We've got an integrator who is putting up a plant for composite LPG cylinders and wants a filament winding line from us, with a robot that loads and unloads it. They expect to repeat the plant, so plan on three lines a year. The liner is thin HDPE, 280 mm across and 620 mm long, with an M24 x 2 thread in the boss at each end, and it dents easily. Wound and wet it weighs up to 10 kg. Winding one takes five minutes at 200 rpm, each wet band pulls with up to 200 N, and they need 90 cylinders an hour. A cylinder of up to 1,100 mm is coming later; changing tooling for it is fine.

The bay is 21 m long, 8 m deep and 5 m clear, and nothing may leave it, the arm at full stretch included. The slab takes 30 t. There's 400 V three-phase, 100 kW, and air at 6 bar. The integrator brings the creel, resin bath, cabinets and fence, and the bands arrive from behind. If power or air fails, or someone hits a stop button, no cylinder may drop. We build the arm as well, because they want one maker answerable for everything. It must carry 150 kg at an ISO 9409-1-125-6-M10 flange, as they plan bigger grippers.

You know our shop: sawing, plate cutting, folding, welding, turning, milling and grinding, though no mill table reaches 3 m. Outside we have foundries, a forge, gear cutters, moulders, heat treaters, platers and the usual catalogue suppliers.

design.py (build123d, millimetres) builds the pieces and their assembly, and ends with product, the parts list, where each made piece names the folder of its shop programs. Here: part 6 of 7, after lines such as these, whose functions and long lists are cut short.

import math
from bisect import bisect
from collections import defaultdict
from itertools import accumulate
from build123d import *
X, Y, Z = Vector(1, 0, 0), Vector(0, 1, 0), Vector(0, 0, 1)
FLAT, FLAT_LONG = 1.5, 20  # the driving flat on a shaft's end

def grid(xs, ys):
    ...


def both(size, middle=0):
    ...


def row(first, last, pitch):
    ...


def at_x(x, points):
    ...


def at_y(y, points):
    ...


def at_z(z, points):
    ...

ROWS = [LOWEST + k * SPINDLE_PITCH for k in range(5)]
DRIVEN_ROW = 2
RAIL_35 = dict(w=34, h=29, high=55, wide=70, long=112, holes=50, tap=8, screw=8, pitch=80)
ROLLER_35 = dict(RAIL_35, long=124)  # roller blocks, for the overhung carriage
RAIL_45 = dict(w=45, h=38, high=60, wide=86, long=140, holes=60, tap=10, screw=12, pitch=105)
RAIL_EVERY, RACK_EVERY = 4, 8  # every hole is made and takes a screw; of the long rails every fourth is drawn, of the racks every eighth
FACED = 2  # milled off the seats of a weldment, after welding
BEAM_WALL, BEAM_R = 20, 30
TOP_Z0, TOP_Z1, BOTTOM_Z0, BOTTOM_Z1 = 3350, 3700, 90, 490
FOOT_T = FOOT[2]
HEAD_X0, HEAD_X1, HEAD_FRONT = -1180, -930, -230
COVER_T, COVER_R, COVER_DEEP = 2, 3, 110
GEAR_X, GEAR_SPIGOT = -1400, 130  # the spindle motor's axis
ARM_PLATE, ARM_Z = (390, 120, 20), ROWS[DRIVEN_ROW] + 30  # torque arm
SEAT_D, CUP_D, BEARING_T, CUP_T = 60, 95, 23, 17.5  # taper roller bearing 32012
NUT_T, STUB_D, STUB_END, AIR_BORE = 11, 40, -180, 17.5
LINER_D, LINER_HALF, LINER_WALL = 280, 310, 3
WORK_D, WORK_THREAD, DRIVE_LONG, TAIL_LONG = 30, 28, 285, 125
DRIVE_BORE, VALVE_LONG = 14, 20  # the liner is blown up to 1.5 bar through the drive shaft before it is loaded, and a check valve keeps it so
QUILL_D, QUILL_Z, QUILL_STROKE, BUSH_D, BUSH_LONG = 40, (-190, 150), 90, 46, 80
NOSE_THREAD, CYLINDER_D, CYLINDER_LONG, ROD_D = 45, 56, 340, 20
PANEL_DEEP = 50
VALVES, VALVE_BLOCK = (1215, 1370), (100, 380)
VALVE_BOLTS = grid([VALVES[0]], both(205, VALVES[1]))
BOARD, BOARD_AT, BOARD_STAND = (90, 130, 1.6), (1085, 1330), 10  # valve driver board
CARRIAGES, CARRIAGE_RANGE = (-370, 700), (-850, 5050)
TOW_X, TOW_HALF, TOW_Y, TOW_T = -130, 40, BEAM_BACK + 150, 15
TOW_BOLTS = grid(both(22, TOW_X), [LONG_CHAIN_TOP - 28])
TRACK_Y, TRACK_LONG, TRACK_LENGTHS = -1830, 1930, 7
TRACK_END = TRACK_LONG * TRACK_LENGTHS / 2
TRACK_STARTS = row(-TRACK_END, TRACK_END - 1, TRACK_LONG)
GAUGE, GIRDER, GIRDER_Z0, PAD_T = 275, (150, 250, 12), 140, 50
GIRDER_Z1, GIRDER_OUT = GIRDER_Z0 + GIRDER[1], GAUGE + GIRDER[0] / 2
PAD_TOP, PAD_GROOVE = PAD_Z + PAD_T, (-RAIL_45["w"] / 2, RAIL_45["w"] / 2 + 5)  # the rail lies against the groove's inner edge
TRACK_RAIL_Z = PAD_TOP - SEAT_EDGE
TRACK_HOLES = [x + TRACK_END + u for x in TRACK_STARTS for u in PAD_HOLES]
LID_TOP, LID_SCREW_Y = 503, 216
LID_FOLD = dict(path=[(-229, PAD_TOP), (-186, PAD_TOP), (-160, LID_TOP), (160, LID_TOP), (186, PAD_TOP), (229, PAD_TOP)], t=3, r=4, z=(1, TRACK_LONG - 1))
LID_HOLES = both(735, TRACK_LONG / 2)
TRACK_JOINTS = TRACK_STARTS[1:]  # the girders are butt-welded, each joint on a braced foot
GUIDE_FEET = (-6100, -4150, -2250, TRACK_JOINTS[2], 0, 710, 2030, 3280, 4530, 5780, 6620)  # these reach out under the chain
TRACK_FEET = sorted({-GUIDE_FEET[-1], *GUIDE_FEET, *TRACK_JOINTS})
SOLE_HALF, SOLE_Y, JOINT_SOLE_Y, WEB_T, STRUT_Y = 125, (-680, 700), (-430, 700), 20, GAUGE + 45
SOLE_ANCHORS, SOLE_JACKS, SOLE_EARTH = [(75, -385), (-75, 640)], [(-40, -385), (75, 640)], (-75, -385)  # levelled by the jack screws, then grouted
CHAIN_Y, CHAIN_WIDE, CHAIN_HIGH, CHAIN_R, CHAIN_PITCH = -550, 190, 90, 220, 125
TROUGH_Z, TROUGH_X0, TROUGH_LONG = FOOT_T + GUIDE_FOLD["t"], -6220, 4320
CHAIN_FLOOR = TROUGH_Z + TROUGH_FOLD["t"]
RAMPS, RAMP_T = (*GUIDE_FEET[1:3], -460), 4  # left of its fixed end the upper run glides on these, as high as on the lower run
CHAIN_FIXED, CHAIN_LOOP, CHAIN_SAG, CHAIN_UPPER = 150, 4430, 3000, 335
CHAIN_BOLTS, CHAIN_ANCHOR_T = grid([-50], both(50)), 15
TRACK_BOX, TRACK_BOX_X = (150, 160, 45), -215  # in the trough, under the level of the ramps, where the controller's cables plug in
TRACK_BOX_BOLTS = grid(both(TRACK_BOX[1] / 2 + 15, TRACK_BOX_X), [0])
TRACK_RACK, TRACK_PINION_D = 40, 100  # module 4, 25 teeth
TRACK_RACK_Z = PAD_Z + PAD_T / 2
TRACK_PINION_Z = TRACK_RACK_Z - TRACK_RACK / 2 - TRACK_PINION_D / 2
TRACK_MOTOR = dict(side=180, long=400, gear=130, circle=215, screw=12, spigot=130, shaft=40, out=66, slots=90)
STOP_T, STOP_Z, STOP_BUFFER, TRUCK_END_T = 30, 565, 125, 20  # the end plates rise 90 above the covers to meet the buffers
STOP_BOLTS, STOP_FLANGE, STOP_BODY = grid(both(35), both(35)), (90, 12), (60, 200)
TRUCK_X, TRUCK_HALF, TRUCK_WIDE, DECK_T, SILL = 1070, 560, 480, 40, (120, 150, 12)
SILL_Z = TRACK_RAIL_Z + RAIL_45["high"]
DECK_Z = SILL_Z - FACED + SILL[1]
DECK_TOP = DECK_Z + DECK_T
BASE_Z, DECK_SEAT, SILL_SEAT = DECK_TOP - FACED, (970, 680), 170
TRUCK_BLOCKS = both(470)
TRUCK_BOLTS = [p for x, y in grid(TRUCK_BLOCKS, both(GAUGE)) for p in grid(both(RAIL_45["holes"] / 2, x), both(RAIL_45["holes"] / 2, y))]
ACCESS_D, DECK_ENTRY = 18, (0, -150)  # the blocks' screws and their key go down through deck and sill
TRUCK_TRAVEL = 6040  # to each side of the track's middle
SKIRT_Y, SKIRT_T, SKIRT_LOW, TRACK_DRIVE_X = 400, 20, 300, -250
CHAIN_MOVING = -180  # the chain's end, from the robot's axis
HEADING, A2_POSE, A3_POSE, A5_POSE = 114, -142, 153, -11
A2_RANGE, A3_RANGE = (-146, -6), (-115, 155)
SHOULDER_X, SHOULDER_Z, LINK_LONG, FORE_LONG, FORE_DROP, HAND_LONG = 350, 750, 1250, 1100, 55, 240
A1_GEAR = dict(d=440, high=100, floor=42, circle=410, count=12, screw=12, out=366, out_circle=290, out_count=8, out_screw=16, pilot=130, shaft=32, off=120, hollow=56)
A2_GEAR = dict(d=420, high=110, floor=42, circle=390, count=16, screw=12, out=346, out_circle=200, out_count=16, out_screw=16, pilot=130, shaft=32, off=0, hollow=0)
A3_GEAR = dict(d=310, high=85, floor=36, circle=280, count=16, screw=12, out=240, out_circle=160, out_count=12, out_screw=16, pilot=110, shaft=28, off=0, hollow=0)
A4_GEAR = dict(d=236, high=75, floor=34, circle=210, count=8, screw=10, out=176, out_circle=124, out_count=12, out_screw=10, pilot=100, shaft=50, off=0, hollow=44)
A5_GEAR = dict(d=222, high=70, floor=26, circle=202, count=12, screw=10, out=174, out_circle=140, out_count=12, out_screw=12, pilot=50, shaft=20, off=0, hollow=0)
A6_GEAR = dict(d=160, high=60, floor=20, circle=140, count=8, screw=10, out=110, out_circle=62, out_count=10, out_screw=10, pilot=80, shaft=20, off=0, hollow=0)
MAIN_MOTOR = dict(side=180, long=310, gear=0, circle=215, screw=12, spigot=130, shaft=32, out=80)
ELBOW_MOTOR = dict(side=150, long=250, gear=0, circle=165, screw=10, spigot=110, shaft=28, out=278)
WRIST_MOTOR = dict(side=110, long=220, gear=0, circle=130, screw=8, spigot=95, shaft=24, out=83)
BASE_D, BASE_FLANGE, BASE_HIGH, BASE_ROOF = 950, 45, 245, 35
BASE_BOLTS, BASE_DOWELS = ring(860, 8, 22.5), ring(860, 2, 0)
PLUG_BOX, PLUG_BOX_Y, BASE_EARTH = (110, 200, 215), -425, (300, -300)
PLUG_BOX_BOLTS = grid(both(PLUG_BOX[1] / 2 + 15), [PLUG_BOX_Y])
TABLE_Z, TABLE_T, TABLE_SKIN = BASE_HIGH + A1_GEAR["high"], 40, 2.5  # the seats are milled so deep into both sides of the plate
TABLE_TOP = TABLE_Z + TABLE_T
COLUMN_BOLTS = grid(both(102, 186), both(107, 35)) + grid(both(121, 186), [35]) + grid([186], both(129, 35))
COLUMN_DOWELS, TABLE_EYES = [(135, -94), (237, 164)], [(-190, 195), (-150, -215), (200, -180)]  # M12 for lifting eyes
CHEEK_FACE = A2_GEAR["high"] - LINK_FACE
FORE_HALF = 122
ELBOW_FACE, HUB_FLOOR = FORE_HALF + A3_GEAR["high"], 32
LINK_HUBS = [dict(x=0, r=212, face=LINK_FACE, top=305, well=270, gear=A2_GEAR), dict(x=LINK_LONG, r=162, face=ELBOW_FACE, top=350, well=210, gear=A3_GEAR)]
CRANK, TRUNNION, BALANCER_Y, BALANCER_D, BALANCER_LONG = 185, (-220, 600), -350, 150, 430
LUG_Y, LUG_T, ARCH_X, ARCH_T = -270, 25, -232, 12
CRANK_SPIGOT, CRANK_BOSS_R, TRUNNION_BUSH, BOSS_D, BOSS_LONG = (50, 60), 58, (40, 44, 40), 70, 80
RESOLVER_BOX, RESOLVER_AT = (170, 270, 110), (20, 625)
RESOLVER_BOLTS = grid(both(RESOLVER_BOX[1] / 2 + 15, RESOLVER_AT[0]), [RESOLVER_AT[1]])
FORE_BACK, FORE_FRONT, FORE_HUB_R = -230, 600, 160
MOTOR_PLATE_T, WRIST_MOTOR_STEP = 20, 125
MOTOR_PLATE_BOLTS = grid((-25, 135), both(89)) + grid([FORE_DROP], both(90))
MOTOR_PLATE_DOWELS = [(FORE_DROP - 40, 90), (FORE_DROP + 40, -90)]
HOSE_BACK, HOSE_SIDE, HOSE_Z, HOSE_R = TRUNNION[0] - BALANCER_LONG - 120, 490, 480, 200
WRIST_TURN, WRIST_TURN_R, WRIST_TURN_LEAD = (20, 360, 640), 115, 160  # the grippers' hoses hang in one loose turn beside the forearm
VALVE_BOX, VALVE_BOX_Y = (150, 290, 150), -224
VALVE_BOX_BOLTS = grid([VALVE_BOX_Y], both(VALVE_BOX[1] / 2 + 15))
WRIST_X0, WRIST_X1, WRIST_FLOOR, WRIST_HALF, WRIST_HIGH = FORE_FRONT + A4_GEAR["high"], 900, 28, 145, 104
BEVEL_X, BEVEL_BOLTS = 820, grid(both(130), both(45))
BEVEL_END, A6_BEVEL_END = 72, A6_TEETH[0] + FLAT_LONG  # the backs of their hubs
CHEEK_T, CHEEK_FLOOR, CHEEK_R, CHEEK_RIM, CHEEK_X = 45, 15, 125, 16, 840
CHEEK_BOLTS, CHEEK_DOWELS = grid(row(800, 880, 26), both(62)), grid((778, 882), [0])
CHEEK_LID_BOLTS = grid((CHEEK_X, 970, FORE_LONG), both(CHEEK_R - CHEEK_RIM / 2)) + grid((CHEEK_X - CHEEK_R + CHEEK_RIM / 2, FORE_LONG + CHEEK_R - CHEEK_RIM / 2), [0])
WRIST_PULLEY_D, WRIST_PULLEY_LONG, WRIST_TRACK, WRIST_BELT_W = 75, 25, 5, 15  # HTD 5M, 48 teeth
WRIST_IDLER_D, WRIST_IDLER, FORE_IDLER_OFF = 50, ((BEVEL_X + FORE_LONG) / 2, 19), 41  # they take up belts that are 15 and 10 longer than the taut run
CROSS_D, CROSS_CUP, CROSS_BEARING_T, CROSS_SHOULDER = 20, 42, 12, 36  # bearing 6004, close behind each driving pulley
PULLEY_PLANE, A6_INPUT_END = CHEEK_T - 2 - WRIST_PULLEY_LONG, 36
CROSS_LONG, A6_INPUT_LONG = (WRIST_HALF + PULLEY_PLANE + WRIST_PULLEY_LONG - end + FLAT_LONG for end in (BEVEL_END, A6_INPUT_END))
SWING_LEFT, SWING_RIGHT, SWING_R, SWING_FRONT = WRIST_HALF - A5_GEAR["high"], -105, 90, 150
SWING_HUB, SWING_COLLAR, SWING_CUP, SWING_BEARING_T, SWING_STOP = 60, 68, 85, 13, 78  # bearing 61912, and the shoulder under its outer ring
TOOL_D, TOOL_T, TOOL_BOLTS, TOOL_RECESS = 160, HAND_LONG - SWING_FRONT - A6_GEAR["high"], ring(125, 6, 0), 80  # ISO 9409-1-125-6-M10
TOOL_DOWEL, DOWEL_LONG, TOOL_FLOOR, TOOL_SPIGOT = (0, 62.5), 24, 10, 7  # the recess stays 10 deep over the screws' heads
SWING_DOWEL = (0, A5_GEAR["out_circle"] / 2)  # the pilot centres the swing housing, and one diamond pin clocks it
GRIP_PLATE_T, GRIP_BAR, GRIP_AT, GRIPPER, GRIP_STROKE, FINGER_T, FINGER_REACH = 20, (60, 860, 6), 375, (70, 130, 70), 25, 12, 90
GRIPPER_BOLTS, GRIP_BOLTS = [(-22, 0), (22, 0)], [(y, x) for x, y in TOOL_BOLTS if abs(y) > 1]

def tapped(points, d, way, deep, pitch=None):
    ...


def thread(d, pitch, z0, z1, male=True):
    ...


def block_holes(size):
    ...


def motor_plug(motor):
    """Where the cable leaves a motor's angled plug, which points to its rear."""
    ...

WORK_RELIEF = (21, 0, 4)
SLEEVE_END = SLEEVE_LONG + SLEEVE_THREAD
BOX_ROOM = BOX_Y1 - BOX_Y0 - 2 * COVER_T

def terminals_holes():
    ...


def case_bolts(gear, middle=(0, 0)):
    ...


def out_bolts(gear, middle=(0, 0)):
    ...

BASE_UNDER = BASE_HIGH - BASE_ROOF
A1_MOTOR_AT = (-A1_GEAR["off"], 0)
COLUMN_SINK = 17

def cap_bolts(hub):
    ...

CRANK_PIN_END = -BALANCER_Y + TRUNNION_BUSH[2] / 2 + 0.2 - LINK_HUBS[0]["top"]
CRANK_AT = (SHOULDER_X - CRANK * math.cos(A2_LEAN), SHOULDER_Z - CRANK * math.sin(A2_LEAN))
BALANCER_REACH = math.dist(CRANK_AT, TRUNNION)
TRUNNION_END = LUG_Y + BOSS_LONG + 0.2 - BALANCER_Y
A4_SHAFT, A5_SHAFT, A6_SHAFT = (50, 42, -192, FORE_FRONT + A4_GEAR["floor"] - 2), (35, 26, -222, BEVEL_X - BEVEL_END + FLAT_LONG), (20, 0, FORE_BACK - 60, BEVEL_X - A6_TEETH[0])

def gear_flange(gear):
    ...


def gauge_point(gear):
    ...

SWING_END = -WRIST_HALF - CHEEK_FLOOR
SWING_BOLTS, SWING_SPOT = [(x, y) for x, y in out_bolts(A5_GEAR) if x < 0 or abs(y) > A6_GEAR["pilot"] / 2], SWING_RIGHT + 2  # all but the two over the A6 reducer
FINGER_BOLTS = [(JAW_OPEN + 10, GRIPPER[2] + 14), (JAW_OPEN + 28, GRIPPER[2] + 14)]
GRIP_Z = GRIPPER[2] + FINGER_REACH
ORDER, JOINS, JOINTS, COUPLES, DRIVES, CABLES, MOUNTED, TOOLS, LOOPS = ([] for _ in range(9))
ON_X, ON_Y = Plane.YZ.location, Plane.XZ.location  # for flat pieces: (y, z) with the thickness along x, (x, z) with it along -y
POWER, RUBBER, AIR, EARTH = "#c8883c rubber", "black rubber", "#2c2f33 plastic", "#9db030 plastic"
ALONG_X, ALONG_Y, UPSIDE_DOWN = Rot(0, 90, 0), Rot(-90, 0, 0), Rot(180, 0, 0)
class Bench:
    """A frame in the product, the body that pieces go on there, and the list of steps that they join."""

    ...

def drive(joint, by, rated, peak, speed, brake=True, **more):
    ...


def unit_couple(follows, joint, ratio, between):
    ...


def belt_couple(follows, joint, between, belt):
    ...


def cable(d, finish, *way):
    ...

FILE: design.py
def build_track():
    """Returns the bench on the carriage's deck."""
    t = Bench(Pos(0, TRACK_Y, 0))
    soles = dict(zip(TRACK_FEET, t.step([t.add("Track sole" if x in GUIDE_FEET else "Joint sole", Pos(x, 0, 0)) for x in TRACK_FEET], Z, 60)))
    MOUNTED.extend(soles.values())
    t.each("Set screw M16x50", [(x + u, v, 50) for x in TRACK_FEET for u, v in SOLE_JACKS], Z, 40)
    MOUNTED.extend(t.each("Anchor", [(x + u, v, 0) for x in TRACK_FEET for u, v in SOLE_ANCHORS], Z, 40))
    webs = dict(zip(TRACK_FEET, t.step([t.add("Track web", Pos(x - WEB_T / 2, 0, 0) * ON_X) for x in TRACK_FEET], Z, 60)))
    guides = dict(zip(GUIDE_FEET, t.step([t.add("Chain guide", Pos(x, 0, 0) * ON_X) for x in GUIDE_FEET], Z, 180)))
    JOINS.extend([piece, soles[x], "weld"] for pieces in (webs, guides) for x, piece in pieces.items())
    spots = [(x, y, way) for x in TRACK_JOINTS for y in both(STRUT_Y) for way in both(1)]
    struts = dict(zip(spots, t.step([t.add("Foot strut", Pos(x, y + way * WEB_T / 2, 0) * Rot(0, 0, 90 - 90 * way) * ON_Y) for x, y, way in spots], Z, 60)))
    JOINS.extend([strut, soles[x], "weld"] for (x, _, _), strut in struts.items())
    girders, troughs = [], []
    for x in TRACK_STARTS:
        under = [web for foot, web in webs.items() if x <= foot <= x + TRACK_LONG]
        for y, turned in zip(both(STRUT_Y), (Pos(x + TRACK_LONG, 0, 0) * Rot(0, 0, 180), Pos(x, 0, 0))):
            braces = [struts[spot] for spot in ((x, y, 1), (x + TRACK_LONG, y, -1)) if spot in struts]
            girders.append(t.fit("Track girder", turned * Pos(0, GAUGE, GIRDER_Z0 + GIRDER[1] / 2) * ON_X, Z, 320, weld=under + braces + girders[-2:-1]))
    for x in row(TROUGH_X0, TRACK_END - TROUGH_LONG, TROUGH_LONG):
        troughs.append(t.fit("Chain trough", Pos(x, 0, 0) * ON_X, Z, 450, weld=[guide for foot, guide in guides.items() if x < foot < x + TROUGH_LONG] + troughs[-1:]))  # tacked
    for x in RAMPS:
        t.fit("Chain ramp", Pos(x, CHAIN_Y, CHAIN_FLOOR) * ON_Y, Z, 450, weld=[troughs[int((x - TROUGH_X0) / TROUGH_LONG)]])
    fixed = t.at(Pos(CHAIN_FIXED, CHAIN_Y, CHAIN_FLOOR))
    fixed.fit("Chain anchor", travel=450, weld=[troughs[1]])
    boxed(fixed, "Track box", Pos(TRACK_BOX_X, 0, CHAIN_ANCHOR_T) * Rot(0, 0, 90), at_z(CHAIN_ANCHOR_T + 6, TRACK_BOX_BOLTS), Z)
    for way, x, ends in ((-X, -TRACK_END - STOP_T, girders[:2]), (X, TRACK_END, girders[-2:])):
        t.fit("Track end", Pos(x, 0, 0) * ON_X, way, weld=ends)
    for k, x in enumerate(TRACK_STARTS):
        for girder, turned in zip(girders[2 * k:], (Pos(x + TRACK_LONG, 0, 0) * Rot(0, 0, 180), Pos(x, 0, 0))):
            t.bedded("Rail pad", "Track bed", turned * Pos(0, GAUGE, GIRDER_Z1), [girder])
    t.earth((*SOLE_EARTH, FOOT_T), Z, -X, t.lead((-150, CHAIN_Y + 140, 80), Z), t.lead((-150, CHAIN_Y + 110, 115), -Y), fixed.lead((TRACK_BOX_X - TRACK_BOX[1] / 2, 55, CHAIN_ANCHOR_T + 25), X))
    t.steps.append({"put": [t.add("Track cover", Pos(x, 0, 0) * ON_X) for x in TRACK_STARTS], "path": [[0, 0, 12], [0, 0, 0.1]]})
    t.screws(6, 16, at_z(PAD_TOP + LID_FOLD["t"], grid([x + u for x in TRACK_STARTS for u in LID_HOLES], both(LID_SCREW_Y))), Z)
    body = t.joint("track", "slide", (TRUCK_X, 0, SILL_Z), X, (-TRUCK_TRAVEL - TRUCK_X, TRUCK_TRAVEL - TRUCK_X))
    for y in both(GAUGE):
        t.rail("Track rail", RAIL_45, Pos(-TRACK_END, y, TRACK_RAIL_Z), TRACK_HOLES[::RAIL_EVERY], 90, "Track block", [TRUCK_X + x + TRACK_END for x in TRUCK_BLOCKS], body)
    rack = t.fit("Track rack", Pos(-TRACK_END, GIRDER_OUT, TRACK_RACK_Z) * ALONG_Y, Y)
    t.screws(10, 45, at_y(GIRDER_OUT + TRACK_RACK - 11, [(x - TRACK_END, TRACK_RACK_Z) for x in TRACK_HOLES[2::RACK_EVERY]]), Y)
    c = t.at(Pos(TRUCK_X, 0, 0), body)
    g = c.aside()
    deck = g.fit("Truck deck", Pos(0, 0, DECK_Z))
    sills = [g.fit("Truck sill", Pos(0, y, DECK_Z - SILL[1] / 2) * ON_X, -Z, weld=[deck]) for y in both(GAUGE)]
    for x in (-TRUCK_HALF - TRUCK_END_T, TRUCK_HALF):
        g.fit("Truck end", Pos(x, 0, 0) * ON_X, -Z, 160, weld=[deck, *sills])
    skirt = g.fit("Front skirt", Pos(0, -SKIRT_Y, 0) * ON_Y, -Z, 160, weld=[deck])
    g.fit("Rear skirt", Pos(0, SKIRT_Y + SKIRT_T, 0) * ON_Y, -Z, 160, weld=[deck])
    g.fit("Chain driver", ON_X, -Y, weld=[skirt])
    c.bring(g, "truck", Z, 400)
    c.screws(10, 25, at_z(SILL_Z + SILL[2] - FACED, TRUCK_BOLTS), Z, 220)
    c.dowels(16, 50, at_z(BASE_Z, BASE_DOWELS), Z, deck)
    for side in (-1, 1):
        u = c.at(Rot(0, 0, 90 - 90 * side) * Pos(TRUCK_HALF + TRUCK_END_T, 0, STOP_Z) * ON_X)
        u.fit("Track buffer", travel=STOP_BODY[1] + 10)
        u.screws(10, 25, at_z(STOP_FLANGE[1], STOP_BOLTS), Z)
        x, y = 6 * side, DECK_ENTRY[1]
        cable(6, RUBBER, u.lead((0, 0, -STOP_BODY[1]), -Z), c.lead((x, y, DECK_Z - 10), Z), c.lead((x, y, DECK_TOP + 10), Z), c.lead((3 * x, -260, DECK_TOP + 100), -Y), c.lead((3 * x, PLUG_BOX_Y + PLUG_BOX[0] / 2, DECK_TOP + 100), -Y))
    m = c.aside(Pos(TRACK_DRIVE_X, SKIRT_Y + SKIRT_T, TRACK_PINION_Z) * ON_Y)
    motor = m.motor("Track motor", TRACK_MOTOR, "track pinion")
    pinion = m.fit("Track pinion", Pos(0, 0, TRACK_MOTOR["out"] - 36), Z, 50, "track pinion", press=[motor[1]])
    c.bring(m, "track drive", Y, 100)
    Bench(m.frame, body).motor_screws(TRACK_MOTOR, 30)
    unit_couple("track pinion", body, round(360 / math.pi / TRACK_PINION_D, 4), [pinion, rack])
    drive(body, motor, 6000, 14000, 1500)  # 32 N m x 10 x 0.95 on a radius of 50
    chain = t.add("Cable chain", Pos(0, CHAIN_Y, 0) * ON_Y)
    t.steps.append({"put": [chain], "in_place": "threaded"})
    t.screws(10, 20, at_z(CHAIN_FLOOR + CHAIN_ANCHOR_T + 8, [(CHAIN_FIXED + x, CHAIN_Y + y) for x, y in CHAIN_BOLTS]), Z)
    c.screws(10, 20, at_z(CHAIN_UPPER + CHAIN_HIGH / 2 - 8, [(CHAIN_MOVING + x, CHAIN_Y + y) for x, y in CHAIN_BOLTS]), -Z)
    low, box = CHAIN_FLOOR + CHAIN_HIGH / 2, BASE_Z + BASE_FLANGE
    for d, y, finish, z in ((32, -45, "#5d7886 rubber", 170), (26, 0, RUBBER, 120), (16, 40, AIR, 75)):  # motors, signals and air
        y += CHAIN_Y
        cable(d, finish, t.lead((CHAIN_FIXED + TRACK_BOX_X + TRACK_BOX[1] / 2, y, low - 4), X), t.lead((CHAIN_FIXED - 50, y, low + 6), X), t.lead((CHAIN_FIXED + 100, y, low), X), t.lead((CHAIN_LOOP, y, low), X), t.lead((CHAIN_LOOP + CHAIN_R, y, low + CHAIN_R), Z), t.lead((CHAIN_LOOP, y, low + 2 * CHAIN_R), -X), t.lead((CHAIN_SAG, y, CHAIN_UPPER), -X),
              c.lead((CHAIN_MOVING - 100, y, CHAIN_UPPER), -X), c.lead((-TRUCK_HALF + 20, y, DECK_Z - 40), Z), c.lead((-PLUG_BOX[1] / 2, PLUG_BOX_Y, box + z), X))
    cable(20, POWER, c.lead((-PLUG_BOX[1] / 2, PLUG_BOX_Y + 30, box + 45), -X), c.lead((-TRUCK_HALF + 30, 0, DECK_TOP + 15), Y), c.lead((-430, TRUCK_WIDE + 20, DECK_TOP + 15), Y), c.lead((-200, 900, 520), (1, 0.3, -1)), Bench(m.frame, body).lead(motor_plug(TRACK_MOTOR), Z))
    return c.at(Pos(0, 0, BASE_Z))


def reducer(bench, axis, gear, out_body, in_body, long, turn=0, in_place=Location()):
    """A reducer with its case on the bench's body; returns its input and its output."""
    parts = [bench.add(f"{axis} gear case"), bench.add(f"{axis} gear input", in_place, in_body), bench.add(f"{axis} gear output", Rot(0, 0, turn), out_body)]
    bench.step(parts, Z, 200 if gear is A6_GEAR else 60)
    bench.screws(gear["screw"], long, at_z(gear_flange(gear), case_bolts(gear)), Z)
    bench.each("Gauge cartridge", [gauge_point(gear)], X, 10)
    return parts[1:]


def motor_on(bench, piece, motor, body, gear_input, long, shaft=None):
    parts = bench.motor(piece, motor, body, shaft)
    bench.motor_screws(motor, long)
    if gear_input:
        JOINS.append([parts[1], gear_input, "press"])
    return parts


def boxed(bench, piece, place, bolts, way):
    bench.fit(piece, place, way, 240)
    bench.screws(8, 16, bolts, way)


def build_wrist_drives(arm, forearm):
    """The three wrist motors on their plate, with the concentric shafts; arm's z points along the forearm's axis."""
    g = arm.aside()
    back = FORE_BACK - MOTOR_PLATE_T
    g.fit("Motor plate", Pos(-FORE_DROP, 0, back))
    motors, shafts, pulleys = {}, {}, {}
    motors[6] = g.at(Pos(0, 0, back) * Rot(0, 0, 90))
    motors[6] = motors[6].step([motors[6].add("Wrist motor"), motors[6].add("Hollow motor shaft", body="A6 shaft")], -Z, 40)
    g.at(Pos(0, 0, back)).motor_screws(WRIST_MOTOR, 30)
    shafts[6] = g.fit("A6 shaft", Pos(0, 0, A6_SHAFT[2]), Z, 80, "A6 shaft", press=[motors[6][1]])
    for n, size, x, bush in ((5, A5_SHAFT, WRIST_MOTOR_STEP, "Inner needle bearing"), (4, A4_SHAFT, -WRIST_MOTOR_STEP, "Outer needle bearing")):
        motors[n] = motor_on(g.at(Pos(x, 0, back) * Rot(0, 0, 90)), "Wrist motor", WRIST_MOTOR, f"A{n} motor", None, 30)
        small = g.fit("Motor pulley", Pos(x, 0, size[2]), Z, 70, f"A{n} motor", press=[motors[n][1]])
        h = g.aside(Pos(0, 0, size[2]), f"A{n} shaft")
        shafts[n] = h.fit(f"A{n} shaft")
        h.fit(bush, Location(), -Z, 30, press=[shafts[n]])
        pulleys[n] = h.fit(f"A{n} pulley", Location(), -Z, 30, press=[shafts[n]])
        g.bring(h, "drive shaft", Z, 1060)
        g.each("Forearm idler", [(x / 2, FORE_IDLER_OFF, FORE_BACK)], Z, 90)
        belt = g.belt("Forearm belt", Pos(min(x, 0), 0, size[2] + WRIST_TRACK))
        belt_couple(f"A{n} motor", f"A{n} shaft", [small, pulleys[n]], belt)
    boxed(g, "Valve box", Pos(VALVE_BOX_Y - FORE_DROP, 0, FORE_BACK), at_z(FORE_BACK + 6, [(y - FORE_DROP, z) for y, z in VALVE_BOX_BOLTS]), Z)
    arm.dowels(6, DOWEL_LONG, at_z(FORE_BACK, [(y - FORE_DROP, z) for y, z in MOTOR_PLATE_DOWELS]), -Z, forearm)
    arm.bring(g, "wrist drives", -Z, 1100)
    hole, plug = VALVE_BOX_Y - FORE_DROP, motor_plug(WRIST_MOTOR)
    for k, x in enumerate((-WRIST_MOTOR_STEP, 0, WRIST_MOTOR_STEP)):
        y = 15 * (k - 1)
        cable(12, RUBBER, arm.lead((hole, y, FORE_BACK), -Z), arm.lead((hole, y, back - 30), -Z), arm.lead((x - 70, plug.X, back + plug.Z - 80 - 25 * k), X), arm.lead((x, plug.X, back + plug.Z), Z))
    arm.screws(8, 35, at_z(back, [(y - FORE_DROP, z) for y, z in MOTOR_PLATE_BOLTS]), -Z)
    return motors, shafts


def build_gripper(tool):
    g = tool.aside()
    plate = g.fit("Gripper plate")
    g.fit("Gripper bar", Pos(0, 0, GRIP_PLATE_T + GRIP_BAR[0] / 2) * Rot(90, 0, 0), weld=[plate])
    top = GRIP_PLATE_T + GRIP_BAR[0]
    for k, y in enumerate(both(GRIP_AT)):
        u = g.at(Pos(0, y, top))
        jaws = [(u.joint(f"finger {k + 1}{letter}", "slide", (0, 0, GRIPPER[2] - 15), -X * side, (0, GRIP_STROKE)), Rot(0, 0, 90 - 90 * side)) for letter, side in (("a", 1), ("b", -1))]
        parts = u.step([u.add("Gripper body")] + [u.add("Gripper jaw", turned, body) for body, turned in jaws], Z, 40)
        u.screws(8, 20, [(0, v, -GRIP_BAR[2]) for v, _ in GRIPPER_BOLTS], -Z, GRIP_BAR[0] + 20)
        for (body, turned), jaw in zip(jaws, parts[1:]):
            f = u.at(turned, body)
            f.fit("Finger", Pos(0, FINGER_T / 2, 0) * ON_Y)
            f.screws(6, 25, at_y(-FINGER_T / 2, FINGER_BOLTS), -Y)
            drive(body, [parts[0], jaw], 600, 600, 150, False)
    tool.bring(g, "gripper", Z, 40)
    tool.screws(10, 35, at_z(GRIP_PLATE_T, GRIP_BOLTS), Z)
    TOOLS.append({"on": plate, "at": tool.point((0, 0, top + GRIP_Z)), "payload_kg": 150})  # the flange's rating, set at the fingers, which only carry one vessel


def build_wrist(arm, motors, shafts, a4_gear):
    """From the A4 reducer to the tool; in arm's frame z points along the forearm, x down and y to the left."""
    w = arm.at(body="A4")
    wrist = w.fit("Wrist housing", travel=150)
    w.screws(10, 45, at_z(WRIST_X0 + WRIST_FLOOR, out_bolts(A4_GEAR)), Z, 240)
    for body in ("A5 shaft", "A6 shaft"):
        w.joint(body, "hinge", (0, 0, BEVEL_X - 30))
    back, left, right = (Pos(0, 0, BEVEL_X) * turned for turned in (UPSIDE_DOWN, ALONG_Y, ON_Y))
    bevels = w.step([w.add("Bevel gearbox"), w.add("A5 bevel pinion", back, "A5 shaft"), w.add("A6 bevel pinion", back, "A6 shaft"), w.add("A5 bevel wheel", left, "A5 cross"), w.add("A6 bevel wheel", right, "A6 cross")], Z, 160)
    JOINS.extend([[bevels[1], shafts[5], "glue"], [bevels[2], shafts[6], "glue"], [a4_gear[0], shafts[4], "glue"]])
    w.screws(6, 20, at_z(WRIST_X1 + 10, [(v, u) for u, v in BEVEL_BOLTS]), Z)
    to_left, to_right = Plane((0, WRIST_HALF, 0), x_dir=Z, z_dir=Y).location, Plane((0, -WRIST_HALF, 0), x_dir=Z, z_dir=-Y).location
    for side in (to_left, to_right):
        w.at(side).dowels(8, DOWEL_LONG, at_z(0, CHEEK_DOWELS), Z, wrist)
    swing = w.at(Plane((0, 0, FORE_LONG), x_dir=Z, z_dir=Y).location * Rot(0, 0, A5_POSE))
    swing.joint("A5", "hinge", span=(-120 - A5_POSE, 120 - A5_POSE))
    swing = swing.at(body="A5")
    g = w.aside(to_left)
    cheek_left = g.fit("Left cheek")
    a5_gear = reducer(g.at(Pos(FORE_LONG, 0, 0) * UPSIDE_DOWN), "A5", A5_GEAR, "A5", "A5 input", 35, -A5_POSE)
    s = Bench(swing.frame, "A5", g.steps)
    s.fit("Swing dowel", Pos(*SWING_DOWEL, SWING_LEFT - DOWEL_LONG / 2), -Z, press=a5_gear[1:])
    housing = s.fit("Swing housing", way=-Z)
    s.fit("Inner needle bearing", Pos(0, 0, SWING_END), -Z, 30, press=[housing])
    s.screws(12, 200, at_z(SWING_SPOT, SWING_BOLTS), -Z)
    hand = s.at(Plane((SWING_FRONT, 0, 0), x_dir=Y, z_dir=X).location)
    hand.joint("A6", "hinge", span=(-350, 350))
    a6_input = Pos(0, FLAT_LONG + 1 - A6_INPUT_END, -SWING_FRONT) * ON_Y
    a6_gear = reducer(hand, "A6", A6_GEAR, "A6", "A6 input", 35, 0, a6_input)
    w.bring(g, "left cheek", Y, 400)
    w.at(to_left).screws(12, 35, at_z(CHEEK_FLOOR, CHEEK_BOLTS), Z)
    r = w.at(to_right)
    cheek_right = r.fit("Right cheek")
    r.screws(12, 35, at_z(CHEEK_FLOOR, CHEEK_BOLTS), Z)
    place = Pos(FORE_LONG, 0, CHEEK_FLOOR - SWING_BEARING_T)
    rings = r.step([r.add("Swing bearing outer", place), r.add("Swing bearing inner", place, "A5")], Z, 60)
    JOINS.extend([[rings[0], cheek_right, "press"], [rings[1], housing, "press"]])
    for n, side, tray, turned, wheel, gear in ((5, w.at(to_left), cheek_left, left, bevels[3], a5_gear), (6, r, cheek_right, right, bevels[4], a6_gear)):
        cross = side.joint(f"A{n} cross", "hinge", (BEVEL_X, 0, CHEEK_FLOOR - CROSS_BEARING_T / 2))
        (side if n == 5 else side.at(body="A5")).joint(f"A{n} input", "hinge", (FORE_LONG, 0, -10 if n == 5 else A6_INPUT_END - WRIST_HALF - 10))
        shaft = w.at(turned).fit("Cross shaft", Pos(0, 0, BEVEL_END - FLAT_LONG + CROSS_LONG) * UPSIDE_DOWN, Z, 150, cross, glue=[wheel])
        place = Pos(BEVEL_X, 0, CHEEK_FLOOR - CROSS_BEARING_T)
        rings = side.step([side.add("Cross bearing outer", place), side.add("Cross bearing inner", place, cross)], Z, 50)
        JOINS.extend([[rings[0], tray, "press"], [rings[1], shaft, "press"]])
        stub = gear[0] if n == 5 else Bench(hand.frame * a6_input, "A6 input", w.steps).fit("A6 input shaft", Pos(0, 0, 1 + A6_INPUT_LONG) * UPSIDE_DOWN, Z, 190, glue=[gear[0]])
        pulleys = [side.fit("Wrist pulley", Pos(x, 0, PULLEY_PLANE), Z, 40, body, press=[on]) for x, body, on in ((BEVEL_X, cross, shaft), (FORE_LONG, f"A{n} input", stub))]
        side.each("Wrist idler", [(*WRIST_IDLER, CHEEK_FLOOR)], Z, 50)
        belt = side.belt("Wrist belt", Pos(BEVEL_X, 0, PULLEY_PLANE + WRIST_TRACK))
        side.fit("Cheek cover", Pos(0, 0, CHEEK_T))
        side.screws(6, 12, at_z(CHEEK_T + 3, CHEEK_LID_BOLTS), Z)
        unit_couple(f"A{n} input", f"A{n}", {5: 160, 6: 100}[n], gear)
        belt_couple(cross, f"A{n} input", pulleys, belt)
        unit_couple(f"A{n} shaft", cross, 1, [bevels[n - 4], wheel])
    drive("A5", motors[5], 1200, 2700, 110, **{"with": "A4"})  # 9 N m x 160 x 0.84
    drive("A6", motors[6], 700, 1700, 180, **{"with": "A4"})  # 9 N m x 100 x 0.8; its motor also turns with A5
    tool = Bench(hand.frame * Pos(0, 0, A6_GEAR["high"]), "A6", w.steps)
    flange = tool.fit("Tool flange")
    tool.screws(10, 25, at_z(TOOL_FLOOR, out_bolts(A6_GEAR)), Z)
    tool.fit("Tool dowel", Pos(*TOOL_DOWEL, TOOL_T + DOWEL_LONG / 2) * UPSIDE_DOWN, press=[flange])
    tool = tool.at(Pos(0, 0, TOOL_T) * Rot(0, 0, 90))
    build_gripper(tool)
    box, top = VALVE_BOX_Y - FORE_DROP, GRIP_PLATE_T + GRIP_BAR[0]
    for way in (1, -1):  # each gripper's twin hose and sensor lead, in one sleeve with a loose turn for the wrist
        coil = arm.at(Pos(WRIST_TURN) * Pos(0, 0, -20 * way))
        turn = [coil.at(Rot(0, 0, -90 * k)).lead((-WRIST_TURN_R, 0, k * WRIST_TURN_LEAD / 4), (0, 1, 0.2)) for k in range(4)]
        cable(10, AIR, arm.lead((box, 20 * way, FORE_BACK + VALVE_BOX[2]), Z), arm.lead((-170, 130 + 20 * way, FORE_FRONT - 100), (0, 0.4, 1)), *turn, arm.lead((-220, 220 + 20 * way, FORE_LONG - 100), (-0.2, 0, 1)),
              tool.lead((150, 60 * way, 0), (0, way, 1)), tool.lead((50, (GRIP_AT - 130) * way, top + 20), (-0.3, way, 0)), tool.lead((40, (GRIP_AT - GRIPPER[0] / 2) * way, top + 20), (0, way, 0)))


def build_robot(deck):
    deck.joint("A1", "hinge", (0, 0, BASE_HIGH + 50), span=(-185 + 90 - HEADING, 185 + 90 - HEADING))
    c = deck.aside(Rot(0, 0, HEADING), "A1")
    table = c.fit("Turntable", Pos(0, 0, TABLE_Z - TABLE_SKIN))
    lug = c.fit("Balancer lug", Pos(0, LUG_Y + LUG_T, 0) * ON_Y, weld=[table])
    pivot = c.at(Pos(TRUNNION[0], LUG_Y, TRUNNION[1]) * ALONG_Y)
    trunnion_boss = pivot.fit("Trunnion boss", Location(), -Z, BOSS_LONG + 10, weld=[lug])
    for z, way in ((0, -Z), (TRUNNION_BUSH[2], Z)):
        pivot.fit("Trunnion bush", Pos(0, 0, z), way, TRUNNION_BUSH[2] + 5, press=[trunnion_boss])
    c.fit("Resolver arch", Pos(ARCH_X - ARCH_T, 0, 0) * ON_X, weld=[table])
    c.dowels(10, 32, at_z(TABLE_TOP, COLUMN_DOWELS), Z, table)
    upright = c.at(Plane((0, 0, 0), x_dir=Z, z_dir=Y).location)
    upright.fit("Rotating column", way=X)
    c.screws(16, 45, at_z(TABLE_Z + COLUMN_SINK, COLUMN_BOLTS), -Z)
    under = c.at(Pos(0, 0, TABLE_Z) * UPSIDE_DOWN)
    a1_gear = reducer(under, "A1", A1_GEAR, "track", "A1 motor", 55, HEADING, Pos(*A1_MOTOR_AT, 0) * Rot(0, 0, 90))
    a1_motor = motor_on(under.at(Pos(*A1_MOTOR_AT, -TABLE_T) * Rot(0, 0, 90)), "Main motor", MAIN_MOTOR, "A1 motor", a1_gear[0], 40)
    b = Bench(deck.frame, "track", c.steps)
    b.fit("Robot base", way=-Z)
    b.screws(16, 60, at_z(BASE_UNDER, out_bolts(A1_GEAR)), -Z)
    deck.bring(c, "robot column", Z, 60)
    for x, y in BASE_BOLTS:
        deck.steps.append({"put": [deck.add("Screw M20x80", Pos(x, y, BASE_FLANGE))], "path": [deck.way(Z * 90), deck.way((2 * x, 2 * y, 0))]})
    boxed(deck, "Plug box", Pos(0, PLUG_BOX_Y, BASE_FLANGE) * Rot(0, 0, 90), at_z(BASE_FLANGE + 6, PLUG_BOX_BOLTS), Z)
    deck.earth((*BASE_EARTH, BASE_FLANGE), Z, -X - Y, deck.lead((PLUG_BOX[1] / 2, PLUG_BOX_Y, BASE_FLANGE + 70), -X))
    unit_couple("A1 motor", "A1", 185, a1_gear)
    drive("A1", a1_motor, 6000, 15000, 90)  # 42 N m x 185 x 0.8

    c = Bench(c.frame, "A1")
    boxed(c, "Resolver box", Pos(ARCH_X - ARCH_T, *RESOLVER_AT) * Rot(0, -90, 0), at_x(ARCH_X - ARCH_T - 6, RESOLVER_BOLTS), -X)
    shoulder = c.at(Plane((SHOULDER_X, CHEEK_FACE, SHOULDER_Z), x_dir=Z, z_dir=-Y).location)
    c.joint("A2", "hinge", (SHOULDER_X, CHEEK_FACE - 70, SHOULDER_Z), Y, [v - A2_POSE for v in A2_RANGE])
    a2_gear = reducer(shoulder, "A2", A2_GEAR, "A2", "A2 motor", 55, -90 - A2_POSE)
    a2_motor = motor_on(shoulder.at(Pos(0, 0, -TABLE_T)), "Main motor", MAIN_MOTOR, "A2 motor", a2_gear[0], 40)
    unit_couple("A2 motor", "A2", 295, a2_gear)
    drive("A2", a2_motor, 10000, 21000, 85)  # 42 N m x 295 x 0.82, up to 61 degrees a second, and 4,180 rpm at top speed; the balancer takes up to 2,300 N m of the weight off it
    link = c.at(Plane((SHOULDER_X, 0, SHOULDER_Z), x_dir=Z, z_dir=-Y).location * Rot(0, 0, -90 - A2_POSE), "A2")
    link.fit("Link arm")
    arm = link.at(Pos(LINK_LONG, 0, 0) * Rot(0, 0, -A3_POSE) * UPSIDE_DOWN)
    arm.joint("A3", "hinge", (0, 0, -FORE_HALF - 60), span=[v - A3_POSE for v in A3_RANGE])
    g = arm.aside(body="A3")
    forearm = g.fit("Forearm")
    a3_gear = reducer(g.at(Pos(0, 0, -FORE_HALF) * UPSIDE_DOWN), "A3", A3_GEAR, "A2", "A3 motor", 45, A3_POSE)
    a3_motor = motor_on(g.at(Pos(0, 0, FORE_HALF) * UPSIDE_DOWN), "Elbow motor", ELBOW_MOTOR, "A3 motor", a3_gear[0], 30)
    unit_couple("A3 motor", "A3", 210, a3_gear)
    drive("A3", a3_motor, 5000, 12000, 85)  # 29 N m x 210 x 0.82
    along = g.at(Plane((0, FORE_DROP, 0), x_dir=Y, z_dir=X).location)
    along.joint("A4", "hinge", (0, 0, FORE_FRONT + 50), span=(-350, 350))
    along.joint("A4 shaft", "hinge", (0, 0, FORE_FRONT + 15))
    a4_gear = reducer(along.at(Pos(0, 0, FORE_FRONT)), "A4", A4_GEAR, "A4", "A4 shaft", 40)
    motors, shafts = build_wrist_drives(along, forearm)
    unit_couple("A4 shaft", "A4", 160, a4_gear)
    drive("A4", motors[4], 1200, 2800, 110)  # 9 N m x 160 x 0.85
    build_wrist(along, motors, shafts, a4_gear)
    arm.bring(g, "forearm", Z, 700)
    for hub, cap in zip(LINK_HUBS, ("Shoulder cap", "Elbow cap")):
        link.screws(16, 60, at_z(hub["face"] + HUB_FLOOR, out_bolts(hub["gear"], (hub["x"], 0))), Z, 240)
        link.fit(cap, Pos(hub["x"], 0, hub["top"]))
        link.screws(6, 12, at_z(hub["top"] + 3, cap_bolts(hub)), Z)

    pin = link.at(Pos(0, CRANK, LINK_HUBS[0]["top"]))
    pin.fit("Crank pin", travel=CRANK_SPIGOT[1] + 10)
    tilt = math.degrees(math.atan2(CRANK_AT[1] - TRUNNION[1], CRANK_AT[0] - TRUNNION[0]))
    u = c.at(Pos(TRUNNION[0], BALANCER_Y, TRUNNION[1]) * Rot(0, -tilt, 0))
    u = u.at(body=u.joint("balancer", "hinge", (0, TRUNNION_END - BOSS_LONG / 2, 0), Y, (-35, 3)))
    u.joint("balancer rod", "slide", axis=X, span=(-60, 200))
    h = u.aside()
    _, rod = h.step([h.add("Balancer"), h.add("Balancer rod", body="balancer rod")], -Y, 60)
    h.fit("Trunnion bush", Pos(BALANCER_REACH, -TRUNNION_BUSH[2] / 2, 0) * ALONG_Y, Y, TRUNNION_BUSH[2] + 5, "balancer rod", press=[rod])
    u.bring(h, "balancer", -Y, BOSS_LONG + 20)
    LOOPS.append({"between": ["balancer rod", "A2"], "at": u.point((BALANCER_REACH, 0, 0)), "axis": u.way(Y)})
    for end, long in ((pin.at(Pos(0, 0, CRANK_PIN_END)), 150), (u.at(Pos(0, TRUNNION_END, 0) * ALONG_Y), 25)):
        end.fit("End washer", travel=10)
        end.screws(12, long, [(0, 0, 6)], Z)

    # The loom comes up through A1 to the resolver box; the hose takes it on to the forearm.
    x, (y, z), (high, wide, deep) = ARCH_X - ARCH_T - RESOLVER_BOX[2] / 2, RESOLVER_AT, RESOLVER_BOX
    cable(30, RUBBER, deck.lead((0, PLUG_BOX_Y + PLUG_BOX[0] / 2, 110), Y), deck.lead((0, -120, 110), Y), deck.lead((0, 0, BASE_UNDER + 20), Z), c.lead((0, 0, TABLE_TOP + 20), Z), c.lead((0, 0, 740), Z), c.lead((x / 2, y, 850), -X), c.lead((x, y, z + high / 2), -Z))
    cable(16, POWER, c.lead((x, y - 70, z + high / 2), Z), c.lead((x / 2, y - 90, 810), X), Bench(under.frame * Pos(*A1_MOTOR_AT, -TABLE_T) * Rot(0, 0, 90), "A1").lead(motor_plug(MAIN_MOTOR), Z))
    cable(16, POWER, c.lead((x, y + 70, z + high / 2), Z), c.lead((0, 300, 900), (1, 0.5, 0)), shoulder.at(Pos(0, 0, -TABLE_T)).lead(motor_plug(MAIN_MOTOR), Z))
    box = VALVE_BOX_Y - FORE_DROP
    cable(14, RUBBER, along.lead((box + 50, VALVE_BOX[1] / 2, FORE_BACK + 60), Y), along.lead((-180, 430, -40), (1, 0.3, 0.6)), g.at(Pos(0, 0, FORE_HALF) * UPSIDE_DOWN).lead(motor_plug(ELBOW_MOTOR), Z))
    cable(64, RUBBER, c.lead((x - 10, y + wide / 2, z + 45), Y), c.lead(((x + HOSE_BACK) / 2, 320, 570), (-1, 0, -0.5)), c.lead((HOSE_BACK, 80, HOSE_Z), -Y), c.lead((HOSE_BACK, HOSE_R - HOSE_SIDE, HOSE_Z), -Y),
          c.lead((HOSE_BACK + HOSE_R, -HOSE_SIDE, HOSE_Z), X), c.lead((SHOULDER_X - 150, 40 - HOSE_SIDE, HOSE_Z), X), link.lead((240, -160, HOSE_SIDE - 50), (1, 0.2, 0)), link.lead((LINK_LONG - 160, -60, 500), (1, -0.8, 0)),
          along.lead((box, -VALVE_BOX[1] / 2 - 120, FORE_BACK + VALVE_BOX[2] / 2), Y), along.lead((box, -VALVE_BOX[1] / 2, FORE_BACK + VALVE_BOX[2] / 2), Y))


def reach_for(z, short):
    """The turns of A2, A3 and A5 that hold the gripper level, short of a spindle's axis at height z; A4 is turned over."""
    out = -TRACK_Y - short - HAND_LONG - GRIP_PLATE_T - GRIP_BAR[0] - GRIP_Z - SHOULDER_X
    up, fore = z - BASE_Z - SHOULDER_Z, math.hypot(FORE_LONG, FORE_DROP)
    bend = math.acos((out ** 2 + up ** 2 - LINK_LONG ** 2 - fore ** 2) / (2 * LINK_LONG * fore))
    a2 = -math.degrees(math.atan2(up, out) + math.atan2(fore * math.sin(bend), LINK_LONG + fore * math.cos(bend)))
    a3 = math.degrees(bend - math.atan2(FORE_DROP, FORE_LONG))
    return {"A2": round(a2 - A2_POSE, 3), "A3": round(a3 - A3_POSE, 3), "A5": round(a2 + a3 - A5_POSE, 3)}


def winding(turns, stroke, eye):
    """The first carriage lays a helix on the five vessels of the first station."""
    return {"spindle 1c": 360 * turns, "carriage 1": stroke - CARRIAGES[0], "cross feed 1": 250, "eye 1e": eye}


def rollers(swing):
    return {f"roller 1{letter}": swing for letter in "abcde"}


def fingers(shut):
    return {f"finger {k}{letter}": shut for k in (1, 2) for letter in "ab"}


S355, S235, DC01, C45 = "structural steel S355", "mild steel S235", "steel DC01", "steel C45"
STAINLESS, ALUMINIUM, IRON, A356 = "stainless steel 304", "aluminium 6061-T6", "ductile iron", "aluminium A356"
CREAM, LIGHT, SLATE, DARK, BLACK, ORANGE = "#d3d0ac paint", "#d2d4d8 paint", "#4d5354 paint", "#3b3d3b paint", "#1c1d20 paint", "#e5651c paint"
GROUND, RAIL_STEEL, BLACKENED, ZINC = "ground steel", "#7d7f80 steel", "blackened steel", "zinc steel"


def made(material, finish, **more):
    return {"material": material, "finish": finish, **more}


def bought(name, material, finish, grams, **more):
    return {"bought": name, "material": material, "finish": finish, "grams": grams, **more}


def output_threads(gear):
    return tapped(at_z(gear["high"], out_bolts(gear)), gear["out_screw"], -Z, 2 * gear["out_screw"])


def standoff_threads(long):
    return thread(8, 1.25, -12, 0) + thread(8, 1.25, long - 20, long, False)


PIECES = {
    "Top beam left": made(S355, CREAM),
    "Top beam right": made(S355, CREAM),
    "Bottom beam left": made(S355, CREAM),
    "Bottom beam right": made(S355, CREAM),
    "End plate": made(S355, CREAM),
    "Post": made(S355, CREAM),
    "Post cap": made(S355, CREAM),
    "Post shoe": made(S355, CREAM),
    "Foot": made(S355, CREAM),
    "Brace": made(S355, CREAM),
    "Chain gutter": made(S235, CREAM),
    "Carriage seat": made(S235, DARK),
    "Rack seat": made(S235, DARK),
    "Tail seat": made(S235, DARK),
    "Head left side": made(S355, CREAM),
    "Head right side": made(S355, CREAM),
    "Head back": made(S355, CREAM),
    "Head front": made(S355, CREAM),
    "Hatch cover": made(DC01, CREAM),
    "Torque arm": made(S355, CREAM),
    "Tail column": made(S355, CREAM),
    "Foot bracket": made(S355, CREAM),
    "Tail cap": made(S355, CREAM),
    "Cable mast": made(S355, CREAM),
    "Cable boom": made(S355, CREAM),
    "Belt guard": made(DC01, CREAM),
    "Guard front": made(DC01, CREAM),
    "Guard cap": made(DC01, CREAM),
    "Duct": made(DC01, SLATE),
    "Duct front": made(DC01, LIGHT),
    "Button panel": made(DC01, LIGHT),
    "Tail duct": made(DC01, LIGHT),
    "Station box": made(DC01, LIGHT),
    "Box door": made(DC01, LIGHT),
    "Drip tray": made(S235, DARK),
    "Tray end": made(S235, DARK),
    "Tray hanger": made(S235, DARK),
    "Saddle": made(S355, LIGHT),
    "Saddle rib": made(S355, LIGHT),
    "Saddle beam": made(S355, LIGHT),
    "Tow arm": made(S355, LIGHT),
    "Chain post": made(S235, LIGHT),
    "Pinion bracket": made(S355, LIGHT),
    "Feed hanger": made(S355, LIGHT),
    "Cross slide": made(S355, LIGHT),
    "Feed dog": made(S355, LIGHT),
    "Eye bar": made(S235, DARK),
    "Eye hood": made(S235, DARK),
    "Cutter bar": made(S235, DARK),
    "Lift bracket": made(S235, DARK),
    "Lift lug": made(S235, DARK),
    "Cutter arm": made(S235, DARK),
    "Cutter jaw": made(S235, DARK),
    "Press lever": made(STAINLESS, "stainless steel"),
    "Spindle": made("alloy steel 42CrMo4", BLACKENED),
    "Spindle housing": made(C45, BLACKENED),
    "Seal sleeve": made(C45, GROUND),
    "Drive shaft": made(STAINLESS, "stainless steel", threads=thread(24, 2, WORK_RELIEF[2], WORK_THREAD)),
    "Tail shaft": made(STAINLESS, "stainless steel", threads=thread(24, 2, WORK_RELIEF[2], WORK_THREAD)),
    "Quill sleeve": made(C45, BLACKENED),
    "Quill": made(C45, "#55585c steel"),
    "Eye housing": made(ALUMINIUM, "anodised aluminium"),
    "Eye shaft": made(STAINLESS, "stainless steel"),

    "Eye head": made(STAINLESS, "polished stainless steel"),
    "Knife": made("tool steel O1", GROUND),
    "Anvil": made("brass C360", "brass"),
    "Valve board": made("FR4", "green plastic"),
    "Anchor": bought("bonded floor anchor M20 with nut and washer, the part above the floor", "steel", ZINC, 260),
    "Levelling wedge": bought("bolt-on levelling wedge 260 x 220, 100 kN, M20", "cast iron", BLACK, 28000, threads=thread(20, 2.5, BOTTOM_Z0, BOTTOM_Z0 + BEAM_WALL)),
    "Carriage bed": bought("steel-filled epoxy levelling compound, a bed of 2160 x 46 x 3", "epoxy", "#55585c plastic", 510),
    "Tail bed": bought("steel-filled epoxy levelling compound, a bed of 2400 x 86 x 3", "epoxy", "#55585c plastic", 1080),
    "Buffer": bought("hydraulic end buffer 780 J with overtravel switch 24 V", "steel", DARK, 3600),
    "Feed buffer": bought("hydraulic end buffer 70 J with overtravel switch 24 V", "steel", DARK, 750),
    "Spindle gearmotor": bought("servo gearmotor 400 V 11 kW, 42 N m, bevel gear 10:1 with hollow shaft, brake, absolute encoder", "cast iron", BLACK, 105000, threads=tapped([(GEAR_X - HEAD_X0, HEAD_FRONT, ARM_Z - ROWS[DRIVEN_ROW])], 12, Y, 30)),
    "Spindle gear shaft": bought("servo gearmotor 400 V 11 kW, 42 N m, bevel gear 10:1 with hollow shaft, brake, absolute encoder", "steel", GROUND, 3000),
    "Motor fan": bought("forced cooling fan 400 V 90 W", "steel", "#34363c paint", 7000),
    "Main switch": bought("enclosed lockable main switch, two channels 24 V 6 A, for the supply's contactors", "PC", "#e6c81e plastic", 900),
    "Supply box": bought("connector box with motor plugs 400 V 63 A, 24 V terminals, fieldbus coupler and data plugs", "steel", LIGHT, 4000),
    "Terminal strip": bought("terminal strip 24 V with fieldbus inputs and outputs", "PA6", "grey plastic", 220, threads=tapped(terminals_holes(), 8, Z, 20)),
    "Terminal box": bought("terminal box 400 x 250 x 110 with terminals and fieldbus coupler 24 V", "steel", LIGHT, 7000),
    "Bearing cup": bought("taper roller bearing 32012, 60 x 95 x 23", "bearing steel", GROUND, 190),
    "Bearing cone": bought("taper roller bearing 32012, 60 x 95 x 23", "bearing steel", GROUND, 400),
    "Shaft seal": bought("shaft seal 75 x 95 x 10, FKM", "rubber FKM", RUBBER, 45),
    "Grease nipple": bought("grease nipple DIN 71412 A, M6", "steel", ZINC, 2.5, threads=thread(6, 1, -5.5, 0)),
    "Pulley key": bought("parallel key DIN 6885 A 18 x 11 x 56", "steel", GROUND, 80),
    "Coupling key": bought("parallel key DIN 6885 A 12 x 8 x 40", "steel", GROUND, 28),
    "Spindle pulley": bought("timing pulley HTD 8M, 50 teeth, two 30 mm tracks, bore 60", "steel", BLACKENED, 5900),
    "Spindle belt": bought("high-torque timing belt 1456-8M-30, carbon cord", "rubber", RUBBER, 210, flexible=True),
    "Tension roller": bought("flanged belt idler 80, two 31 mm tracks, with ball bearings, on an eccentric M16 stud", "aluminium", "anodised aluminium", 1500, threads=thread(16, 2, -22, 0)),
    "Lock nut": bought("lock nut M60 x 2, as KM 12, with locking screw", "steel", BLACKENED, 170, threads=thread(SEAT_D, 2, 0, NUT_T, False)),
    "Rotary union": bought("rotary union for air, M20, 10 bar", "brass", "brass", 330, threads=thread(20, 2.5, 0, 20)),
    "Long rotary union": bought("rotary union for air with supply pipe, M20, 10 bar", "brass", "brass", 1200, threads=thread(20, 2.5, 0, 20)),
    "Nose seal": bought("ORING 21x2.5", "rubber NBR", RUBBER, 0.4),
    "Chuck valves": bought("valve box, five 3/2 solenoid valves 24 V 2 W with silencers, on the fieldbus", "aluminium", "#3a3c3e aluminium", 1300),
    "Earth lug": bought("crimp ring terminal M8, 16 mm2", "copper, tinned", "tin", 6),
    "Grommet": bought("push-in rubber grommet with a cone, for a 40 mm hole in a 2 mm panel, bore 32", "rubber", RUBBER, 7, flexible=True),
    "Drive coupling": bought("keyed shaft coupling 40 / 40, 900 N m", "steel", BLACKENED, 2600),
    "Chuck": bought("three-jaw clamp chuck 210 with stepped jaws, spring-closed 30 kN, opened by air at 6 bar", "steel", "#2e3032 steel", 27000),
    "Liner": bought("blow-moulded liner for an LPG cylinder, 280 x 620, with brass M24 boss inserts and face seals", "HDPE", "#8fb596 plastic", 1700, threads=thread(24, 2, LINER_HALF - 36, LINER_HALF, False) + thread(24, 2, -LINER_HALF, 36 - LINER_HALF, False)),
    "Inflation valve": bought("screw-in inflation check valve M16 with sealing ring, 10 bar", "brass", "brass", 45, threads=thread(16, 2, 0, VALVE_LONG)),
    "Long standoff": bought("hexagon standoff M8 x 108, male and female", "steel", ZINC, 120, threads=standoff_threads(COVER_DEEP - COVER_T)),
    "Short standoff": bought("hexagon standoff M8 x 48, male and female", "steel", ZINC, 52, threads=standoff_threads(PANEL_DEEP - COVER_T)),
    "Door pillar": bought("hexagon spacer M8 x 110, tapped", "steel", ZINC, 85, threads=thread(8, 1.25, 0, BOX_ROOM, False)),
    "Board pillar": bought("hexagon spacer M3 x 10, tapped", "brass", "brass", 2, threads=thread(3, 0.5, 0, BOARD_STAND, False)),
    "Stop button": bought("emergency stop operator 22 mm, 60 mm head", "PA6", "#c0201a plastic", 40, threads=thread(22, 1.5, -14, 0)),
    "Start button": bought("push button operator 22 mm, 44 mm head", "PA6", "#e07020 plastic", 25, threads=thread(22, 1.5, -14, 0)),
    "Quill button": bought("push button operator 22 mm, flush", "PA6", "black plastic", 15, threads=thread(22, 1.5, -14, 0)),
    "Contact block": bought("contact block 24 V 6 A, two channels, with its fixing ring", "PA6", "grey plastic", 30, threads=thread(22, 1.5, -16, -COVER_T, False)),
    "Quill lamp": bought("signal lamp 24 V 0.5 W, M16", "PC", "#d89a48 plastic", 20, threads=thread(16, 2, -14, 0)),
    "Tailstock rail": bought("linear guide size 35, rail 2400 long, two runner blocks of 49.5 kN", "bearing steel", RAIL_STEEL, 15120),
    "Tailstock block": bought("linear guide size 35, rail 2400 long, two runner blocks of 49.5 kN", "bearing steel", GROUND, 1450, threads=tapped(block_holes(RAIL_35), 8, -Z, 16)),
    "Rail stop": bought("end stop for a size 35 rail, with buffer pad and overtravel switch 24 V", "steel", DARK, 700),
    "Carriage rail": bought("linear guide size 35, rail 6480 long, two roller runner blocks of 53.3 kN", "bearing steel", RAIL_STEEL, 40824),
    "Carriage block": bought("linear guide size 35, rail 6480 long, two roller runner blocks of 53.3 kN", "bearing steel", GROUND, 1600, threads=tapped(block_holes(ROLLER_35), 8, -Z, 16)),
    "Cross rail": bought("linear guide size 35, rail 840 long, two runner blocks of 49.5 kN", "bearing steel", RAIL_STEEL, 5290),
    "Cross block": bought("linear guide size 35, rail 840 long, two runner blocks of 49.5 kN", "bearing steel", GROUND, 1450, threads=tapped(block_holes(RAIL_35), 8, -Z, 16)),
    "Cutter rail": bought("linear guide size 35, rail 2000 long, two runner blocks of 49.5 kN", "bearing steel", RAIL_STEEL, 12600),
    "Cutter block": bought("linear guide size 35, rail 2000 long, two runner blocks of 49.5 kN", "bearing steel", GROUND, 1450, threads=tapped(block_holes(RAIL_35), 8, -Z, 16)),
    "Tailstock rack": bought("rack and pinion set, module 2, 38 teeth, 2400 long", "steel", GROUND, 10000),
    "Tailstock pinion": bought("rack and pinion set, module 2, 38 teeth, 2400 long", "steel", BLACKENED, 700),
    "Carriage rack": bought("helical rack and pinion set, module 3, 30 teeth, 6480 long", "steel", BLACKENED, 42000),
    "Carriage pinion": bought("helical rack and pinion set, module 3, 30 teeth, 6480 long", "steel", BLACKENED, 1200),
    "Tail gearmotor": bought("servo motor with worm gear, 400 V 0.37 kW, 230 N m, with brake and encoder", "aluminium", "#5c6066 paint", 14000),
    "Tail gear shaft": bought("servo motor with worm gear, 400 V 0.37 kW, 230 N m, with brake and encoder", "steel", GROUND, 2100),
    "Foot gear shaft": bought("servo motor with worm gear, 400 V 0.37 kW, 230 N m, with brake and encoder", "steel", GROUND, 850),
    "Pinion bush": bought("sintered bush 32 x 40 x 25", "sintered bronze", "bronze", 75),
    "Quill bush": bought("sintered bush 40 E7 x 46 r6 x 80", "sintered bronze", "bronze", 220),
    "Quill cylinder": bought("round air cylinder 50 x 100, nose M45 x 1.5, 1178 N at 6 bar, with reed switches 24 V", "aluminium", "#a9abae aluminium", 1500, threads=thread(NOSE_THREAD, 1.5, -20, 0)),
    "Quill rod": bought("round air cylinder 50 x 100, nose M45 x 1.5, 1178 N at 6 bar, with reed switches 24 V", "steel", "chrome", 700, threads=thread(16, 2, QUILL_Z[1] - SLEEVE_END - 25, QUILL_Z[1] - SLEEVE_END)),
    "Centre body": bought("live centre 60 degrees, straight shank 24, with angular contact bearings", "steel", GROUND, 480),
    "Centre point": bought("live centre 60 degrees, straight shank 24, with angular contact bearings", "bearing steel", GROUND, 130),
    "Valve terminal": bought("valve terminal, five 5/2 solenoid valves 24 V 2 W, G1/4", "aluminium", "#3a3c3e aluminium", 4200, threads=tapped(at_z(0, [(0, z - VALVES[1]) for _, z in VALVE_BOLTS]), 8, Z, 20)),
    "Carriage motor": bought("servo gearmotor 400 V 4 kW, 28 N m, planetary 5:1, slotted flange, brake, absolute encoder", "aluminium", BLACK, 27000),
    "Carriage motor shaft": bought("servo gearmotor 400 V 4 kW, 28 N m, planetary 5:1, slotted flange, brake, absolute encoder", "steel", GROUND, 900),
    "Feed motor": bought("servo motor 400 V 1.5 kW, 7.2 N m, hollow shaft with thrust bearings, brake, absolute encoder", "aluminium", BLACK, 12000),
    "Feed motor shaft": bought("servo motor 400 V 1.5 kW, 7.2 N m, hollow shaft with thrust bearings, brake, absolute encoder", "steel", GROUND, 750),
    "Eye motor": bought("servo gearmotor 400 V 1 kW, 5.3 N m, planetary 10:1, brake, absolute encoder", "aluminium", BLACK, 9000),
    "Eye motor shaft": bought("servo gearmotor 400 V 1 kW, 5.3 N m, planetary 10:1, brake, absolute encoder", "steel", GROUND, 800),
    "Ball screw": bought("ball screw and nut 32 x 20, thread 690 long", "bearing steel", GROUND, 4480),
    "Ball nut": bought("ball screw and nut 32 x 20, thread 690 long", "bearing steel", GROUND, 1200),
    "Left carriage chain": bought("cable chain 110 x 64, bend radius 100, 3.4 m, with end brackets", "PA6-GF30", "#26282a plastic", 7000),
    "Right carriage chain": bought("cable chain 110 x 64, bend radius 100, 3.4 m, with end brackets", "PA6-GF30", "#26282a plastic", 7000),
    "Carriage chain end": bought("cable chain 110 x 64, bend radius 100, 3.4 m, with end brackets", "aluminium", "#26282a paint", 500, threads=tapped(at_y(TOW_Y, TOW_BOLTS), 8, -Y, 20)),
    "Feed chain": bought("cable chain 50 x 40, bend radius 90, 1.2 m, with end brackets", "PA6-GF30", "#26282a plastic", 850),
